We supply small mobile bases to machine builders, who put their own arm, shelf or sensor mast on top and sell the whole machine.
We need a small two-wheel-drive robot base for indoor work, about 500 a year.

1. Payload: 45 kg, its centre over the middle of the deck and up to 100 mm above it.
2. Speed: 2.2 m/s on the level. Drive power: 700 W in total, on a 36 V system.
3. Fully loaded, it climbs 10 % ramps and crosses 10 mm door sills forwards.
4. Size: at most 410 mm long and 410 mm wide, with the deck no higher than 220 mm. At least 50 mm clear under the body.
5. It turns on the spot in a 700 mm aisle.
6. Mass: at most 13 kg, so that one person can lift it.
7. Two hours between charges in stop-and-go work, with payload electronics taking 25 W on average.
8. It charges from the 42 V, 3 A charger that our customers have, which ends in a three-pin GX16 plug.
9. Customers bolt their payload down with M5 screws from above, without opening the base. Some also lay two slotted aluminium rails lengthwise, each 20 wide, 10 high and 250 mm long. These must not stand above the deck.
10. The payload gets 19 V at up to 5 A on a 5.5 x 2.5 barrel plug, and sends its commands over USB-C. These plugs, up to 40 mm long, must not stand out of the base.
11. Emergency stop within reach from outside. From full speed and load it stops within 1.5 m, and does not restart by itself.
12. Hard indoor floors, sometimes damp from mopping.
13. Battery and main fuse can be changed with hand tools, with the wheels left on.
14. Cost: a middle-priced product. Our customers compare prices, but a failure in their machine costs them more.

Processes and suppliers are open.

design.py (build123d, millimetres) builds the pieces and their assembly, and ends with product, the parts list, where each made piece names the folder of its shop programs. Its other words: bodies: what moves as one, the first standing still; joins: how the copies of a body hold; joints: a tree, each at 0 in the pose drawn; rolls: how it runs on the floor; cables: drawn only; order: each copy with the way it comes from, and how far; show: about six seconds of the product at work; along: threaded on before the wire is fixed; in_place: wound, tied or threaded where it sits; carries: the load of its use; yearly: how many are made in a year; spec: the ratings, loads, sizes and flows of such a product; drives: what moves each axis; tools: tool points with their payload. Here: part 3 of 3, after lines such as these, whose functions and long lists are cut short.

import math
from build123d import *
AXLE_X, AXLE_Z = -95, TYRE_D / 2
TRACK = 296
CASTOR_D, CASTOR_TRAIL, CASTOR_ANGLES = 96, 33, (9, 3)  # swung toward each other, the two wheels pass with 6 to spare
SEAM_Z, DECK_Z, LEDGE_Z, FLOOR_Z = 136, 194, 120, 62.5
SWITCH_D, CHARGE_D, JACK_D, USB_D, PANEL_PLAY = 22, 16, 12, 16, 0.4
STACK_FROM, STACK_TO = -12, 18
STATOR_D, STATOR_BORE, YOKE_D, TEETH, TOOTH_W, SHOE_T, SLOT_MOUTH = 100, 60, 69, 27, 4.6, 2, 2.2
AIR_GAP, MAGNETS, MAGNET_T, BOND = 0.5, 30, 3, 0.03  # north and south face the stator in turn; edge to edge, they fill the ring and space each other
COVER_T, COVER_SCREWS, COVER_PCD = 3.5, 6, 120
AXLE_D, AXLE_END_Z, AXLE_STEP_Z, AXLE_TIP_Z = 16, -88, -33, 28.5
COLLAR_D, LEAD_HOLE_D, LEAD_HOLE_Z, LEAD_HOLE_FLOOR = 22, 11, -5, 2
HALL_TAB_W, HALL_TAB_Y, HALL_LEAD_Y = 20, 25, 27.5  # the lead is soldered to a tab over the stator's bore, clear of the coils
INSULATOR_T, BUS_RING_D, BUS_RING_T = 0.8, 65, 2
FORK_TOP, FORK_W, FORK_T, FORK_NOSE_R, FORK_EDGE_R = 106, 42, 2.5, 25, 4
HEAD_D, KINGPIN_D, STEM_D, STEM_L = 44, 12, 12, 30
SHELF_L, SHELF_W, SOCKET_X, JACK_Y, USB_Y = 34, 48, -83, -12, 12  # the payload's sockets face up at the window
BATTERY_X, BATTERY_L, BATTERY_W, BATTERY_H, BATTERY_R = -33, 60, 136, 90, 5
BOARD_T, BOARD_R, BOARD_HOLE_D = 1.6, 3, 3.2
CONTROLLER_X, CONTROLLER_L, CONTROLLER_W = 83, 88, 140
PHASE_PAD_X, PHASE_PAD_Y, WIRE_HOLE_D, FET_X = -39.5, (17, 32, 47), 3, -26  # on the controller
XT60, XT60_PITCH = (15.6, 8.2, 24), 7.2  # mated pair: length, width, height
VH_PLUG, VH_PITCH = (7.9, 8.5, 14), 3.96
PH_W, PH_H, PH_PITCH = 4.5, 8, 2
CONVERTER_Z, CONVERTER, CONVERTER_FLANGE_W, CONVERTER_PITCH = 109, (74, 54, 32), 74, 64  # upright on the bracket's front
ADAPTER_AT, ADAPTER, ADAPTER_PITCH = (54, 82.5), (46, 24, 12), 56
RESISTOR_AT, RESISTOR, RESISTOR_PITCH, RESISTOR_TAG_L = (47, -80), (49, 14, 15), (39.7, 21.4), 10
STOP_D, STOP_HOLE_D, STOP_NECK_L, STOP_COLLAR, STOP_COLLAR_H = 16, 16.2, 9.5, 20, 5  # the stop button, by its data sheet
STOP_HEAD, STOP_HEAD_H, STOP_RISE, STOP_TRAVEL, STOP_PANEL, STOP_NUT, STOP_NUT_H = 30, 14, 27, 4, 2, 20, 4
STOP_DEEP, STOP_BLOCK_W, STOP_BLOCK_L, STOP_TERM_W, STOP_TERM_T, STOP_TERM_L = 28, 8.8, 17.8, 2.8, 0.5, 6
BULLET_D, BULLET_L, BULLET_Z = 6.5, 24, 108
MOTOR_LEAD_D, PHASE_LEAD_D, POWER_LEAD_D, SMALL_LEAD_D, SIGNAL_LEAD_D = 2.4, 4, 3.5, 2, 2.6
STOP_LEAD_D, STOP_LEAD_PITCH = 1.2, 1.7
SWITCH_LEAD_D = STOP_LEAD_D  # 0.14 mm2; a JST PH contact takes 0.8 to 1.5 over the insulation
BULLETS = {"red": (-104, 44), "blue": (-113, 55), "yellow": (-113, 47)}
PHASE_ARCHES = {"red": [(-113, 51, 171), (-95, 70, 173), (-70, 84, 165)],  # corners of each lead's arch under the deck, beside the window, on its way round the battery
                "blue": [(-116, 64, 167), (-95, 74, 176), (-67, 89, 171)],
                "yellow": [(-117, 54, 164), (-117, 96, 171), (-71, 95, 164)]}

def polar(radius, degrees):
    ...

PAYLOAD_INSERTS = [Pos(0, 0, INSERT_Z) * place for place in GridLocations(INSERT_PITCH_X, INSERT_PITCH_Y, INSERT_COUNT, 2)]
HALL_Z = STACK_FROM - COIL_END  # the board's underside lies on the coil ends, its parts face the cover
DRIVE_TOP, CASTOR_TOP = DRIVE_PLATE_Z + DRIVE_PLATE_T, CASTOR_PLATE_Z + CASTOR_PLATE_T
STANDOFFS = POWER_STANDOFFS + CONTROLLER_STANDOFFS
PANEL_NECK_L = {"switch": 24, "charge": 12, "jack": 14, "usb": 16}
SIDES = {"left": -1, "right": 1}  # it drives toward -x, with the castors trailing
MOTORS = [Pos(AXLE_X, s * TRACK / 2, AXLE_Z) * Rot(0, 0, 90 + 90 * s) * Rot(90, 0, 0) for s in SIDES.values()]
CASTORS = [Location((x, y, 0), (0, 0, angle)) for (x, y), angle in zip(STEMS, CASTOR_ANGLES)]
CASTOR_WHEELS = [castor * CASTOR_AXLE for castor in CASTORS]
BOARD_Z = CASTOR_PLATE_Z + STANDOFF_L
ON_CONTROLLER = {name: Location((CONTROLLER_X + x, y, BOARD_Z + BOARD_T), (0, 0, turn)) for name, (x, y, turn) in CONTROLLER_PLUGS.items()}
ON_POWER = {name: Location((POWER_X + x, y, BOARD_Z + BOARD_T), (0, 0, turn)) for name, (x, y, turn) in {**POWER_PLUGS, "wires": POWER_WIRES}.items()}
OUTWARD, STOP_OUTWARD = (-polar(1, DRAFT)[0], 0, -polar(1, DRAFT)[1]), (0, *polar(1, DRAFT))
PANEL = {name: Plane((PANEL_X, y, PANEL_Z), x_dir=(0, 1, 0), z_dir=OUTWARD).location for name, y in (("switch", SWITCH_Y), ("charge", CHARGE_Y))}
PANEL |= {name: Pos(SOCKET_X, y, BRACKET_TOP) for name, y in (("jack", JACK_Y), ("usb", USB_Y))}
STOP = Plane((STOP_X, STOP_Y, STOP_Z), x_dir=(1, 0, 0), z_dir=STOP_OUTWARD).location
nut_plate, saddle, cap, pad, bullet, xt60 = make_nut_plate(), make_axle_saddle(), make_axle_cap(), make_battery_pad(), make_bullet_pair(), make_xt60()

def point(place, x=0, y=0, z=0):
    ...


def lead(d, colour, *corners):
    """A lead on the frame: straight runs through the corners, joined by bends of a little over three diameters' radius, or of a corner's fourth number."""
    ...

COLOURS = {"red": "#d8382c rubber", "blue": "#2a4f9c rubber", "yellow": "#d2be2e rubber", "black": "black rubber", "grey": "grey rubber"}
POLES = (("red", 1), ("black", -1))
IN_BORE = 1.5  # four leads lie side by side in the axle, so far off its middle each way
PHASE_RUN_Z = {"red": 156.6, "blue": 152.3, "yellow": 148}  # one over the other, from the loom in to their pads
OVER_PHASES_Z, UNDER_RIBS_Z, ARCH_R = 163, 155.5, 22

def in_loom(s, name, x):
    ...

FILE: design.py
def motor_leads(side):
    """Three phases from the winding through the axle to the bullet plugs and round the battery to the controller, and the Hall lead."""
    s = SIDES[side]
    motor, leads = MOTORS[s > 0], []
    bus_z, end_y, pad_x = STACK_FROM - INSULATOR_T - BUS_RING_T / 2, TRACK / 2 + AXLE_END_Z, CONTROLLER_X + PHASE_PAD_X

    def in_axle(across, up, start=15):
        turn_z = LEAD_HOLE_Z + 1.2 - 0.9 * up
        return [point(motor, s * across, start - up, turn_z), point(motor, s * across, up, turn_z)]

    for (colour, (x, y)), across, up, angle, pad_y in zip(BULLETS.items(), (-IN_BORE, IN_BORE, IN_BORE), (-IN_BORE, IN_BORE, -IN_BORE), (-52, 28, 45), PHASE_PAD_Y):
        leads.append(lead(MOTOR_LEAD_D, COLOURS[colour], point(motor, *polar(BUS_RING_D / 2, 90 - s * angle), bus_z), point(motor, *polar(STATOR_BORE / 2 - 2.5, 90 - s * angle), bus_z), *in_axle(across, up),
                          (AXLE_X - across, s * min(y, end_y - 9), AXLE_Z + up), (x, s * y, BULLET_Z - 8), (x, s * y, BULLET_Z + BULLET_L / 3)))
        run_z = PHASE_RUN_Z[colour]
        leads.append(lead(PHASE_LEAD_D, COLOURS[colour], (x, s * y, BULLET_Z + 2 * BULLET_L / 3), (x, s * y, BULLET_Z + BULLET_L + 4), *[(a, s * b, c, ARCH_R) for a, b, c in PHASE_ARCHES[colour]],
                          in_loom(s, colour, -24), in_loom(s, colour, 6), (*in_loom(s, colour, pad_x)[:2], run_z), (pad_x, s * pad_y, run_z), (pad_x, s * pad_y, BOARD_Z + BOARD_T)))
    plug = point(ON_CONTROLLER[side + " hall"], z=PH_H)
    leads.append(lead(SIGNAL_LEAD_D, COLOURS["black"], point(motor, -s * IN_BORE, HALL_LEAD_Y, HALL_Z), *in_axle(-IN_BORE, IN_BORE, HALL_LEAD_Y + IN_BORE),
                      (AXLE_X + IN_BORE, s * 50, AXLE_Z + IN_BORE), (-74, s * 50, 106), (-70, s * 96, 112), in_loom(s, "hall", -30), in_loom(s, "hall", 76), (92, s * 72, 152), (*plug[:2], 152), plug))
    return leads


def pair(d, way):
    """Plus and minus side by side; way(k) gives the corners for k = 1 and -1."""
    return [lead(d, COLOURS[colour], *way(k)) for colour, k in POLES]


def into(place, top, z, offset=0):
    """The corner over a plug's pole, and the pole."""
    x, y, end = point(place, offset, 0, top)
    return [(x, y, z), (x, y, end)]


def tag(name, k, neck, behind=0):
    return point(PANEL[name], k * neck / 4, 0, -PANEL_NECK_L[name] - 5 - behind)


def harness():
    adapter, resistor = Pos(*ADAPTER_AT, CASTOR_TOP), Pos(*RESISTOR_AT, CASTOR_TOP + RESISTOR[2] / 2)
    tag_x, case_y = RESISTOR[0] / 2 + RESISTOR_TAG_L - 1.5, -CONVERTER[1] / 2

    def xt60(place, k):
        return into(place, XT60[2], 170, k * XT60_PITCH / 2)

    def vh(place, k, z=UNDER_RIBS_Z):
        return into(place, VH_PLUG[2], z, k * VH_PITCH / 2)

    def battery(k):
        over, pole = xt60(ON_POWER["battery"], k)
        return [(BATTERY_X + BATTERY_L / 2, 49.5 + 2.5 * k, 147.5), (over[0], 49.5 + 2.5 * k, 147.5), (over[0], 49.5 + 2.5 * k, over[2]), over, pole]

    def stop_wire(contact, k):
        """One wire of the four that run as a bundle from the stop button's tags; its loop of slack lets the cover lift clear before it is unplugged."""
        out, down, (x, y, z) = contact * STOP_LEAD_PITCH / 2, k * STOP_LEAD_PITCH / 2, point(ON_POWER["stop"], (3 * contact + k) * PH_PITCH / 2, 0, PH_H)
        at_tag = [point(STOP, contact * STOP_BLOCK_W / 2, k * (STOP_BLOCK_L / 2 - 0.8 * STOP_TERM_W), -STOP_DEEP - STOP_TERM_L - behind) for behind in (0, 5)]
        loop = [(88 + out, 55, 163), (88 + out, 5 - out, 164), (70 - out, 5 - out, 160), (70 - out, y - out, 154.5), (56, y - out, 154.5), (47, y - out, OVER_PHASES_Z), (x, y - out, OVER_PHASES_Z)]
        return [*at_tag, *[(a, b, c - down) for a, b, c in loop], (x, y - out, z)]

    def from_loom(s, name, over, pole):
        return [in_loom(s, name, -30), in_loom(s, name, over[0]), (over[0], s * 72, over[2]), over, pole]

    return [
        *pair(POWER_LEAD_D, battery),
        *pair(POWER_LEAD_D, lambda k: [*into(ON_POWER["wires"], 0, 170, k * XT60_PITCH / 2)[::-1], *xt60(ON_CONTROLLER["supply"], k)]),
        *[lead(SWITCH_LEAD_D, COLOURS["red"], tag("switch", k, SWITCH_D), tag("switch", k, SWITCH_D, 20), *from_loom(-1, ("switch", k), *into(ON_POWER["switch"], PH_H, 150, -k * PH_PITCH / 2))) for k in (1, -1)],
        *pair(SMALL_LEAD_D, lambda k: [tag("charge", k, CHARGE_D), tag("charge", k, CHARGE_D, 30), *from_loom(1, ("feed", -k), *vh(ON_POWER["charge"], k))]),
        *pair(SMALL_LEAD_D, lambda k: [(-124, case_y, 137 - 1.5 * k), (-124, -64, 137 - 1.5 * k), (-100, -72, 137 - 1.5 * k), *from_loom(-1, ("feed", -k), *vh(ON_POWER["converter"], k))]),
        *pair(SMALL_LEAD_D, lambda k: [(-114, case_y, 138 + 1.5 * k), (-114, -40, 138 + 1.5 * k), (SOCKET_X + 3 * k, -40, 138 + 1.5 * k), (SOCKET_X + 3 * k, -28, 123), tag("jack", k, JACK_D, 8), tag("jack", k, JACK_D)]),
        lead(SMALL_LEAD_D, COLOURS["red"], point(resistor, -tag_x), point(resistor, -tag_x, -15.8), point(resistor, tag_x + 4, -15.8), point(resistor, tag_x + 4, 5, 2), point(resistor, tag_x + 4, 10, 23), *vh(ON_CONTROLLER["brake"], -1, 156.5)),
        lead(SMALL_LEAD_D, COLOURS["red"], point(resistor, tag_x, 0, 1.5), point(resistor, tag_x, 0, 25.5), *vh(ON_CONTROLLER["brake"], 1, 159)),
        lead(SIGNAL_LEAD_D, COLOURS["grey"], *into(ON_POWER["logic"], PH_H, OVER_PHASES_Z)[::-1], (46, -56, OVER_PHASES_Z), (57, -52, 153), *into(ON_CONTROLLER["logic"], PH_H, 153)),
        *[lead(STOP_LEAD_D, COLOURS["yellow"], *stop_wire(contact, k)) for contact in (1, -1) for k in (1, -1)],
        lead(SIGNAL_LEAD_D, COLOURS["grey"], *into(ON_CONTROLLER["can"], PH_H, 152)[::-1], (97.5, 40, 152), (97.5, 66, 143), (88, 75, 134), point(adapter, ADAPTER[0] / 2, -7.5, 8)),
        lead(POWER_LEAD_D, COLOURS["black"], point(adapter, -ADAPTER[0] / 2, 8, 7), point(adapter, -ADAPTER[0] / 2 - 10, 8, 7), in_loom(1, "usb", 6), in_loom(1, "usb", -30), (SOCKET_X, 90, 117), tag("usb", 0, USB_D, 12), tag("usb", 0, USB_D)),
    ]


# ---- Product
def copies(name, count, first=1):
    return [f"{name}-{k}" for k in range(first, first + count)]


def of_side(n, name, each=1):
    return copies(name, each, (n - 1) * each + 1)


def made(folder, material, finish, **more):
    return {"folder": folder, "material": material, "finish": finish, **more}


def bought(name, material, finish, grams, **more):
    return {"bought": name, "material": material, "finish": finish, "grams": grams, **more}


def thread(male, d, pitch, start, end):
    return {"threads": [{"male": male, "d": d, "pitch": pitch, "from": [0, 0, start], "to": [0, 0, end]}]}


def put(what, way=None, travel=40):
    step = {"put": [what] if isinstance(what, str) else list(what)}
    return {**step, "from": [round(v, 4) for v in way], "travel": travel} if way else step


ABOVE, BELOW, AHEAD, BEHIND = (0, 0, 1), (0, 0, -1), (-1, 0, 0), (1, 0, 0)
SHELL_BLACK = "#26272a plastic"
STATOR = "wound stator 100 x 30 of a 36 V 350 W hub motor, 27 slots, 16 rpm/V, 5 N m"
CASTOR = "swivel castor, stem M12 x 30, 96 x 31 grey TPE wheel on a ball bearing, 80 kg"
SWITCH = "latching push button switch 22 mm, 48 V DC 1 A"
STOP_BUTTON = "emergency stop button 16 mm, 30 mm head, twist release, 2 NC"


def wheel_steps(n, s):
    """One hub motor, built aside from its axle outward."""
    out, inboard = (0, s, 0), (0, -s, 0)
    north, south = (of_side(n, "Magnet", MAGNETS)[k::2] for k in (0, 1))
    one = lambda name: f"{name}-{n}"
    return [
        {"group": f"sensors {n}", "steps": [put(one("Hall board")), put(of_side(n, "Hall latch", 3), out, 15)]},
        {"group": f"wound carrier {n}", "steps": [put(one("Stator carrier")), put([one("Stator stack"), one("Stator winding"), *of_side(n, "Stator insulator", 2)], inboard, 45), put(f"@sensors {n}", inboard, 15)]},
        {"group": f"stator {n}", "steps": [put(one("Axle")), put([one("Key"), one("Lead bush")], ABOVE, 15), put(f"@wound carrier {n}", out, 60), put(one("Circlip"), out, 20),
                                           put([one("Wave washer"), one("Mouth bush")], inboard, 85)]},
        {"group": f"cover {n}", "steps": [put(one("Motor cover")), put([one("Cover bearing inner"), one("Cover bearing outer")], out, 20), put(one("Axle seal"), inboard, 15)]},
        {"group": f"wheel {n}", "steps": [put(one("Hub")), put([one("Hub bearing inner"), one("Hub bearing outer")], inboard, 55), put(one("Back ring"), inboard, 45), put(north, inboard, 45), put(south, inboard, 45), put(one("Tyre"), inboard, 50),
                                          put(f"@stator {n}", inboard, 60), put(f"@cover {n}", inboard, 85), put(of_side(n, "Cover screw", COVER_SCREWS), inboard, 20)]},
    ]


def castor_steps(n):
    axle_way = (*polar(1, CASTOR_ANGLES[n - 1] + 90), 0)
    unit = [f"Castor {name}-{n}" for name in ("head", "fork", "upper balls", "lower balls", "tread", "core", "bearing inner", "bearing outer")] + of_side(n, "Castor guard", 2)
    return {"group": f"castor {n}", "steps": [put(unit), put(f"Castor bolt-{n}", axle_way, 60), put(f"Castor nut-{n}", [-v for v in axle_way], 20)]}


def motor_joins(n):
    one = lambda name: f"{name}-{n}"
    return [[one("Stator stack"), one("Stator carrier"), "press"], [one("Key"), one("Axle"), "press"], [one("Lead bush"), one("Axle"), "press"], [one("Circlip"), one("Axle"), "snap"],
            [one("Mouth bush"), one("Axle"), "press"], [one("Hall board"), one("Stator winding"), "glue"],
            *[[latch, one("Hall board"), "solder"] for latch in of_side(n, "Hall latch", 3)],
            [one("Back ring"), one("Hub"), "press"], [one("Hub bearing outer"), one("Hub"), "press"], [one("Cover bearing outer"), one("Motor cover"), "press"], [one("Axle seal"), one("Motor cover"), "press"],
            [one("Tyre"), one("Hub"), "press"],  # stretched on by 3 per cent
            *[[magnet, one("Back ring"), "glue"] for magnet in of_side(n, "Magnet", MAGNETS)]]


NUMBERED = [(n, side, s) for n, (side, s) in enumerate(SIDES.items(), 1)]
INWARD = [-v for v in OUTWARD]
STOP_INWARD = [-v for v in STOP_OUTWARD]
POWER_BOARD_PARTS = ["Power plug-1", *copies("Auxiliary plug", 2), "Logic plug-1", "Switch plug-1", "Stop plug-1", "Fuse holder-1"]
CONTROLLER_PARTS = ["Power plug-2", "Auxiliary plug-3", "Logic plug-2", *copies("Hall plug", 2), "CAN plug-1", "Tilt sensor-1"]
SPACERS = [*copies("Floor spacer", 6), *copies("Stem spacer", 2)]
INSERTS = copies("Payload insert", len(PAYLOAD_INSERTS))

product = {
    "name": "Two-wheel-drive robot base",
    "yearly": 500,
    "pieces": {
        "Lower shell": made("lower_shell", "PC-ABS", SHELL_BLACK),
        "Upper shell": made("upper_shell", "PC-ABS", SHELL_BLACK),
        "Nut plate": made("nut_plate", "mild steel S235", "blackened steel"),
        "Drive plate": made("drive_plate", "aluminium 5052-H32", "aluminium"),
        "Castor plate": made("castor_plate", "aluminium 5052-H32", "aluminium"),
        "Socket bracket": made("socket_bracket", "aluminium 5052-H32", "aluminium"),
        "Sole plate": made("sole_plate", "structural steel S355", "zinc steel"),
        "Stem bar": made("stem_bar", "structural steel S355", "zinc steel"),
        "Axle saddle": made("axle_saddle", "aluminium 6061-T6", "aluminium"),
        "Axle cap": made("axle_cap", "structural steel S355", "zinc steel"),
        "Axle": made("axle", "steel C45", "blackened steel"),
        "Stator carrier": made("stator_carrier", "free-cutting steel 11SMnPb30", "blackened steel"),
        "Hub": made("hub", "aluminium A380", "#38383b paint"),
        "Motor cover": made("motor_cover", "aluminium A380", "aluminium"),
        "Back ring": made("back_ring", "mild steel S235", "zinc steel"),
        "Hall board": made("hall_board", "FR4", "green"),
        "Controller board": made("controller_board", "FR4", "green"),
        "Power board": made("power_board", "FR4", "green"),
        "Heat bar": made("heat_bar", "aluminium 6061-T6", "aluminium"),
        "Thermal pad": made("thermal_pad", "silicone", "#8fa8c8 rubber"),  # a soft, ceramic-filled gap pad
        "Battery strap": made("battery_strap", "structural steel S355", "zinc steel"),
        "Battery pad": made("battery_pad", "foam", "dark grey foam"),
        "Battery buffer": made("battery_buffer", "foam", "dark grey foam"),
        "Tyre": bought("solid scooter tyre 6.5 inch, 165 x 41, stretched onto a 126 rim", "rubber", "#232426 rubber", 350),
        "Stator stack": bought(STATOR, "electrical steel", "steel", 720),
        "Stator insulator": bought(STATOR, "glass epoxy", "#c8b23c plastic", 2),
        "Stator winding": bought(STATOR, "enamelled copper", "copper", 420),
        "Magnet": bought("neodymium arc magnet N35H, 30 x 3 on a radius of 53.5, 12 degrees", "neodymium N35H", "nickel", 7.3),
        "Hall latch": bought("Hall latch sensor SS41F, TO-92S, 5 V 6 mA", "epoxy", "black plastic", 0.1),
        "Cover bearing inner": {"bought": "BEARING 6003"},
        "Cover bearing outer": {"bought": "BEARING 6003"},
        "Hub bearing inner": {"bought": "BEARING 6001"},
        "Hub bearing outer": {"bought": "BEARING 6001"},
        "Wave washer": bought("wave spring washer 22 x 17.3 x 0.25, 1.2 high when free, 20 N", "spring steel", "bright steel", 0.3, flexible=True),
        "Axle seal": bought("rotary shaft seal 17 x 28 x 4, springless, nbr", "rubber", "black rubber", 3),
        "Key": bought("parallel key DIN6885 A 5 x 5 x 12, steel C45", "steel C45", "steel", 2.1),
        "Lead bush": bought("push-in cable bush, silicone, for an 11 mm hole", "silicone", "black rubber", 0.2),
        "Mouth bush": bought("push-in cable bush, silicone, for an 8.5 mm hole", "silicone", "black rubber", 0.2),
        "Circlip": bought("shaft circlip DIN 471 17 x 1, groove 16.2 x 1.1", "spring steel", "blackened spring steel", 0.8),
        # Every screw has a nylon locking patch, which its catalogue name leaves out
        "Cover screw": {"bought": "ISO10642 M3x10"},
        "Castor head": bought(CASTOR, "zinc steel", "zinc steel", 115, **thread(True, STEM_D, 1.75, LEDGE_Z, LEDGE_Z + STEM_L)),
        "Castor fork": bought(CASTOR, "zinc steel", "zinc steel", 180),
        "Castor upper balls": bought(CASTOR, "steel", "bright steel", 9),
        "Castor lower balls": bought(CASTOR, "steel", "bright steel", 4),
        "Castor tread": bought(CASTOR, "rubber", "#505252 rubber", 115),
        "Castor core": bought(CASTOR, "PP", "#bbb0b2 plastic", 40),
        "Castor guard": bought(CASTOR, "PP", "#94978f plastic", 6),
        "Castor bearing inner": bought(CASTOR, "steel", "bright steel", 10),
        "Castor bearing outer": bought(CASTOR, "steel", "bright steel", 22),
        "Castor bolt": {"bought": "ISO4017 M10x55"},  # bolt and nut come fitted with the castor
        "Castor nut": {"bought": "ISO7040 M10"},
        "Stem spacer": bought("steel compression limiter M12 x 3, knurled, outside 16", "zinc steel", "zinc steel", 1.8),
        "Stem nut": {"bought": "ISO7040 M12"},  # 20 N m
        "Shell screw": {"bought": "ISO4762 M4x14", "finish": "blackened steel"},  # 0.3 N m
        "Payload insert": {"bought": "INSERT M5x8"},  # the payload's screws go in 6 to 8 deep, at 1 N m
        "Dowel": {"bought": "ISO2338 4x8"},
        "Clinch nut": {"bought": "CLINCH M6"},
        "Strap stud": {"bought": "STUD M4x12"},
        "Strap nut": {"bought": "ISO10511 M4"},
        "Bracket stud": {"bought": "STUD M4x12"},
        "Bracket nut": {"bought": "ISO10511 M4"},
        "Module stud": {"bought": "STUD M3x10"},
        "Module nut": {"bought": "ISO10511 M3"},
        "Standoff": {"bought": "STANDOFF M3x10"},
        "Floor spacer": bought("steel compression limiter M6 x 3, knurled, outside 10", "zinc steel", "zinc steel", 1),
        "Floor screw": {"bought": "ISO7380 M6x18"},  # 5 N m
        "Cable tie": bought("cable tie 2.5 x 100, nylon, 80 N", "PA6", "black plastic", 0.1, flexible=True),
        "Cap screw": {"bought": "ISO4762 M6x20"},  # 3.5 N m: the cap then presses the axle with 12 kN
        "Heat bar screw": {"bought": "ISO7380 M3x8"},
        "Board screw": {"bought": "ISO7380 M3x8"},
        "Battery": bought("lithium-ion battery pack 10S2P 36 V 4.4 Ah, with 30 A protection board and thermistor", "cells in shrink sleeve", "#2462c4 plastic", 1100),
        "Converter": bought("potted DC-DC converter, 24 to 60 V in, 19 V 5 A out, 74 x 74 x 32", "aluminium", "aluminium", 280),
        "Brake resistor": bought("wirewound resistor in an aluminium case, 4.7 ohm 50 W", "aluminium", "#c9a23c paint", 30),
        "CAN adapter": bought("USB to CAN adapter, cased, 5 V 0.1 A", "ABS", "dark grey plastic", 18),
        "Tilt sensor": bought("inertial sensor LSM6DSO, accelerometer and gyroscope, LGA-14, 3.3 V 1 mA", "epoxy", "black plastic", 0.02),
        # Each connector is one piece for a mated pair: only its board half is soldered, and the other half pulls off with its lead
        "Power plug": bought("XT60 connector, board socket and cable plug, 60 A", "PA6", "yellow plastic", 7),
        "Auxiliary plug": bought("JST VH connector, 2 pins, header and plug, 10 A", "PA6", "white plastic", 1.3),
        "Hall plug": bought("JST PH connector, 6 pins, header and plug, 2 A", "PA6", "white plastic", 0.7),
        "CAN plug": bought("JST PH connector, 4 pins, header and plug, 2 A", "PA6", "white plastic", 0.5),
        "Logic plug": bought("JST PH connector, 3 pins, header and plug, 2 A", "PA6", "white plastic", 0.4),
        "Switch plug": bought("JST PH connector, 2 pins, header and plug, 2 A", "PA6", "white plastic", 0.3),
        "Stop plug": bought("JST PH connector, 5 pins, header and plug, 2 A", "PA6", "white plastic", 0.6),
        "Fuse holder": bought("mini blade fuse holder for boards, 30 A", "PA6", "black plastic", 1.8),
        "Fuse": bought("mini blade fuse 58 V 30 A", "PA6", "green plastic", 0.6),
        "Bullet pair": bought("4 mm bullet connector pair in its sleeve, 40 A", "brass", "#7fc8a0 plastic", 3),
        "Main switch": bought(SWITCH, "brass, nickel plated", "nickel", 24, **thread(True, SWITCH_D, 1, -PANEL_NECK_L["switch"], 0)),
        "Switch button": bought(SWITCH, "brass, nickel plated", "nickel", 4),
        "Switch nut": bought("hex lock nut M22x1, 26 across flats, 2.5 high", "brass", "nickel", 4, **thread(False, SWITCH_D, 1, 0, 2.5)),
        "Stop button": bought(STOP_BUTTON, "PA6", "black plastic", 5, **thread(True, STOP_D, 1, -STOP_NECK_L, -0.5)),
        "Stop head": bought(STOP_BUTTON, "PA6", "#d01818 plastic", 6),
        "Stop nut": bought(STOP_BUTTON, "PA6", "black plastic", 1.5, **thread(False, STOP_D, 1, 0.1 - STOP_PANEL - STOP_NUT_H, -STOP_PANEL)),
        "Stop contacts": bought(STOP_BUTTON, "PA6", "black plastic", 5),
        "Charge socket": bought("GX16 panel socket, front flange, 3 pins, 125 V 7 A", "zinc alloy", "nickel", 12, **thread(True, CHARGE_D, 1, -PANEL_NECK_L["charge"], 0)),
        "USB socket": bought("USB-C panel socket M16, 5 V 3 A", "PA6", "black plastic", 6, **thread(True, USB_D, 1, -PANEL_NECK_L["usb"], 0)),
        "Socket nut": bought("hex lock nut M16x1, 19 across flats, 2.5 high", "brass", "nickel", 2.3, **thread(False, CHARGE_D, 1, 0, 2.5)),
        "Payload jack": bought("threaded power jack for a 5.5 x 2.5 barrel plug, two tags, neck M12, 24 V 5 A", "PA6-GF30", "black plastic", 2.6, **thread(True, JACK_D, 1, -PANEL_NECK_L["jack"], 0)),
        "Jack nut": bought("hex lock nut M12x1, 15 across flats, 2.5 high", "brass", "nickel", 1.7, **thread(False, JACK_D, 1, 0, 2.5)),
    },
    "bodies": {
        "frame": ["Lower shell-1"],
        **{f"{side} wheel": [f"{name}-{n}" for name in ("Hub", "Tyre", "Back ring", "Motor cover", "Axle seal", "Cover bearing outer", "Hub bearing outer")]
           + of_side(n, "Magnet", MAGNETS) + of_side(n, "Cover screw", COVER_SCREWS) for n, side, _ in NUMBERED},
        **{f"{side} fork": [f"Castor {name}-{n}" for name in ("fork", "upper balls", "lower balls", "bearing inner", "bolt", "nut")] + of_side(n, "Castor guard", 2) for n, side, _ in NUMBERED},
        **{f"{side} castor wheel": [f"Castor {name}-{n}" for name in ("tread", "core", "bearing outer")] for n, side, _ in NUMBERED},
    },
    "joins": [
        *motor_joins(1), *motor_joins(2),
        *[[spacer, "Lower shell-1", "press"] for spacer in SPACERS],
        *[[part, "Upper shell-1", "press"] for part in INSERTS],  # knurled, and pressed in hot
        *[[part, "Drive plate-1", "press"] for part in (*copies("Dowel", 4), *copies("Strap stud", 2), *copies("Bracket stud", 2))],
        *[[of_side(n, "Dowel", 2)[0], f"Axle saddle-{n}", "press"] for n, *_ in NUMBERED],
        *[[part, "Castor plate-1", "press"] for part in (*copies("Clinch nut", 2), *copies("Module stud", 4), *copies("Standoff", len(STANDOFFS)))],
        *[[stud, "Socket bracket-1", "press"] for stud in copies("Module stud", 2, 5)],
        *[[part, "Power board-1", "solder"] for part in POWER_BOARD_PARTS],
        *[[part, "Controller board-1", "solder"] for part in CONTROLLER_PARTS],
        *[[tie, "Castor plate-1", "tie"] for tie in copies("Cable tie", 2)],
        ["Fuse-1", "Fuse holder-1", "press"],  # its blades stand in spring contacts, and it pulls out
        # Pads and buffers are self-adhesive.
        ["Battery pad-1", "Drive plate-1", "glue"], ["Battery pad-2", "Battery strap-1", "glue"],
        *[[buffer, "Battery-1", "glue"] for buffer in copies("Battery buffer", 2)], *[[pad, "Heat bar-1", "glue"] for pad in copies("Thermal pad", 2)],
    ],
    "joints": [
        *[{"name": f"{side} drive", "type": "hinge", "on": "frame", "moves": f"{side} wheel", "at": point(MOTORS[n - 1]), "axis": [0, -1, 0]} for n, side, _ in NUMBERED],
        *[{"name": f"{side} swivel", "type": "hinge", "on": "frame", "moves": f"{side} fork", "at": point(CASTORS[n - 1], z=FORK_TOP), "axis": [0, 0, 1]} for n, side, _ in NUMBERED],
        *[{"name": f"{side} castor roll", "type": "hinge", "on": f"{side} fork", "moves": f"{side} castor wheel", "at": point(CASTOR_WHEELS[n - 1]), "axis": [*polar(1, CASTOR_ANGLES[n - 1] - 90), 0]} for n, side, _ in NUMBERED],
    ],
    # 0.52 N m an ampere: 5 N m at 10 A, 12 N m at the controller's limit of 23 A; 2.2 m/s is 1530 degrees a second.
    # The controller ramps the speed at 2 m/s2 at most, in starting, braking, reversing and after the stop button; the peak torque is for sills and ramps.
    # On ramps, which the tilt sensor shows, it holds speed changes to 1 m/s2 and speed to 1.5 m/s; only braking on the way up stays at 2 m/s2.
    # It would pitch over its drive axle at 5 m/s2 empty, and at 3.3 with the full payload, whose centre may lie 100 above the deck at most.
    "drives": [{"joint": f"{side} drive", "by": [f"Stator stack-{n}", of_side(n, "Magnet", MAGNETS)[0]], "rated": 5, "peak": 12, "speed": 1530, "brake": False} for n, side, _ in NUMBERED],
    "tools": [{"on": "Upper shell-1", "at": [0, 0, DECK_Z], "payload_kg": 45}],
    "rolls": {"along": [-1, 0, 0], "wheels": [[f"{side} drive", f"Tyre-{n}"] for n, side, _ in NUMBERED] + [[f"{side} castor roll", f"Castor tread-{n}"] for n, side, _ in NUMBERED]},
    "carries": [{"on": ["Upper shell-1"], "newtons": 441}],
    # Rails and what they feed:
    #   36 V (30 to 42 V), 24 A at most: battery > XT60 > 30 A fuse > suppressor > two soft-start transistor stages. Main switch > Switch plug: 2 mA, which turns both on.
    #   Drives, 20 A at most: first stage > 2.5 mm2 pair > XT60 > controller. Held to this, both motors give 12 N m up to 1.2 m/s, and 8 N m at 2.2 m/s.
    #   Auxiliaries, 4 A: second stage > 5 A fuse > VH plug > converter > 19 V, 5 A > payload jack; and > 1 A fuse > Logic plugs > the controller's step-down stage.
    #   42 V, 3 A: charge socket > VH plug > 5 A fuse > blocking diode > battery side of both stages.
    #   12 V, 0.5 A: step-down stage, fed by the Logic plug or by the drives' rail > seven gate drivers.
    #   5 V, 50 mA, and 3.3 V, 150 mA: the controller's regulators > Hall boards, and processor, tilt sensor, current amplifiers and CAN.
    #   Each motor: three half bridges > 2.5 mm2 leads > bullet pairs > 1.5 mm2 leads through the axle > winding, 23 A peak. The motors brake electrically.
    #   Braking: 4 A at most go back into the pack; from 43.5 V the chopper > VH plug > brake resistor takes up to 9 A (400 W). A suppressor clips spikes.
    #   Stop button > four wires > Stop plug. One contact shuts the first stage and so cuts the drives off the pack. The other, by the Logic plugs, tells the
    #   processor, which stays fed: it brakes to rest in 1.2 m on the level, holds the windings shorted (on a slope it still creeps), and drives again only after the button's release and a new command.
    #   Each Hall board: five-core lead through the axle > Hall plug > filtered inputs. Commands: USB socket > CAN adapter > CAN plug.
    "cables": [*motor_leads("left"), *motor_leads("right"), *harness()],
    "order": [
        *wheel_steps(1, -1), *wheel_steps(2, 1), castor_steps(1), castor_steps(2),
        {"group": "drive frame", "steps": [put("Drive plate-1"), put([*copies("Strap stud", 2), *copies("Bracket stud", 2)], BELOW, 20), put(copies("Dowel", 4), ABOVE, 20), put([*copies("Axle saddle", 2), "Battery pad-1"], ABOVE, 20)]},
        {"group": "castor frame", "steps": [put("Castor plate-1"), put([*copies("Module stud", 4), *copies("Standoff", len(STANDOFFS))], BELOW, 20), put([*copies("Clinch nut", 2), "Heat bar-1"], ABOVE, 90),
                                            put(copies("Heat bar screw", 2), BELOW, 20), put([*copies("Thermal pad", 2), "Brake resistor-1", "CAN adapter-1"], ABOVE), put(copies("Module nut", 4), ABOVE)]},
        {"group": "payload supply", "steps": [put("Socket bracket-1"), put(copies("Module stud", 2, 5), BEHIND), put("Converter-1", AHEAD), put(copies("Module nut", 2, 5), AHEAD),
                                              put(["USB socket-1", "Payload jack-1"], ABOVE), put(["Socket nut-2", "Jack nut-1"], BELOW, 25)]},
        {"group": "power board", "steps": [put("Power board-1"), put(POWER_BOARD_PARTS, ABOVE, 30), put("Fuse-1", ABOVE, 30)]},
        {"group": "controller", "steps": [put("Controller board-1"), put(CONTROLLER_PARTS, ABOVE, 30)]},
        {"group": "pack", "steps": [put("Battery-1"), put("Battery buffer-1", AHEAD, 20), put("Battery buffer-2", BEHIND, 20)]},
        {"group": "strap", "steps": [put("Battery strap-1"), put("Battery pad-2", BELOW, 100)]},
        {"group": "top", "steps": [put("Upper shell-1"), put(INSERTS, ABOVE, 30), put(["Stop button-1", "Stop head-1"], STOP_OUTWARD), put("Stop nut-1", STOP_INWARD, 15), put("Stop contacts-1", STOP_INWARD, 15)]},
        put("Lower shell-1"),
        *[put(copies("Nut plate", 2, first), way, 25) for first, way in ((1, (0, -1, 0)), (3, (0, 1, 0)), (5, AHEAD), (7, BEHIND))],
        put(SPACERS, BELOW, 20), put("@drive frame", ABOVE, 90), put("@castor frame", ABOVE, 90),
        put("@castor 1", BELOW, 40), put("@castor 2", BELOW, 40), put("Stem bar-1", ABOVE, 40), put(copies("Stem nut", 2), ABOVE, 40),
        put(copies("Sole plate", 2), BELOW, 20), put(copies("Floor screw", 6), BELOW, 30),  # the tub is turned over, and the castor plate's feet hold the drive plate in
        put("@wheel 1", (0, -1, 0), 70), put("@wheel 2", (0, 1, 0), 70), put(copies("Axle cap", 2), ABOVE, 60), put(copies("Cap screw", 8), ABOVE, 70),
        put(["Main switch-1", "Switch button-1"], OUTWARD), put("Charge socket-1", OUTWARD), put(["Switch nut-1", "Socket nut-1"], INWARD, 30),
        put("@payload supply", ABOVE, 90), put(copies("Bracket nut", 2), ABOVE, 90),
        put("@power board", ABOVE), put("@controller", ABOVE), put(copies("Board screw", len(STANDOFFS)), ABOVE),
        put("@pack", ABOVE, 100), put("@strap", ABOVE, 110), put(copies("Strap nut", 2), ABOVE, 100),
        put(copies("Bullet pair", 6), ABOVE), {**put(copies("Cable tie", 2)), "in_place": "tied"},
        put("@top", ABOVE, 70), put(copies("Shell screw", 8), ABOVE, 80),
    ],
    "show": [
        {"move": {"roll": 450, "left swivel": -CASTOR_ANGLES[0], "right swivel": -CASTOR_ANGLES[1]}, "seconds": 2},
        {"move": {"roll": 310, "left swivel": 180 - CASTOR_ANGLES[0], "right swivel": -180 - CASTOR_ANGLES[1]}, "seconds": 1.6},
        {"move": {"roll": 0}, "seconds": 2},
    ],
    # 700 W is the motors' rating; the two hours are at a mean draw of 79 W from the pack's 158 Wh.
    "spec": {"size": [None, 368, DECK_Z], "grams": 11300, "volts": 36, "watts": 700, "run_hours": 2},
}
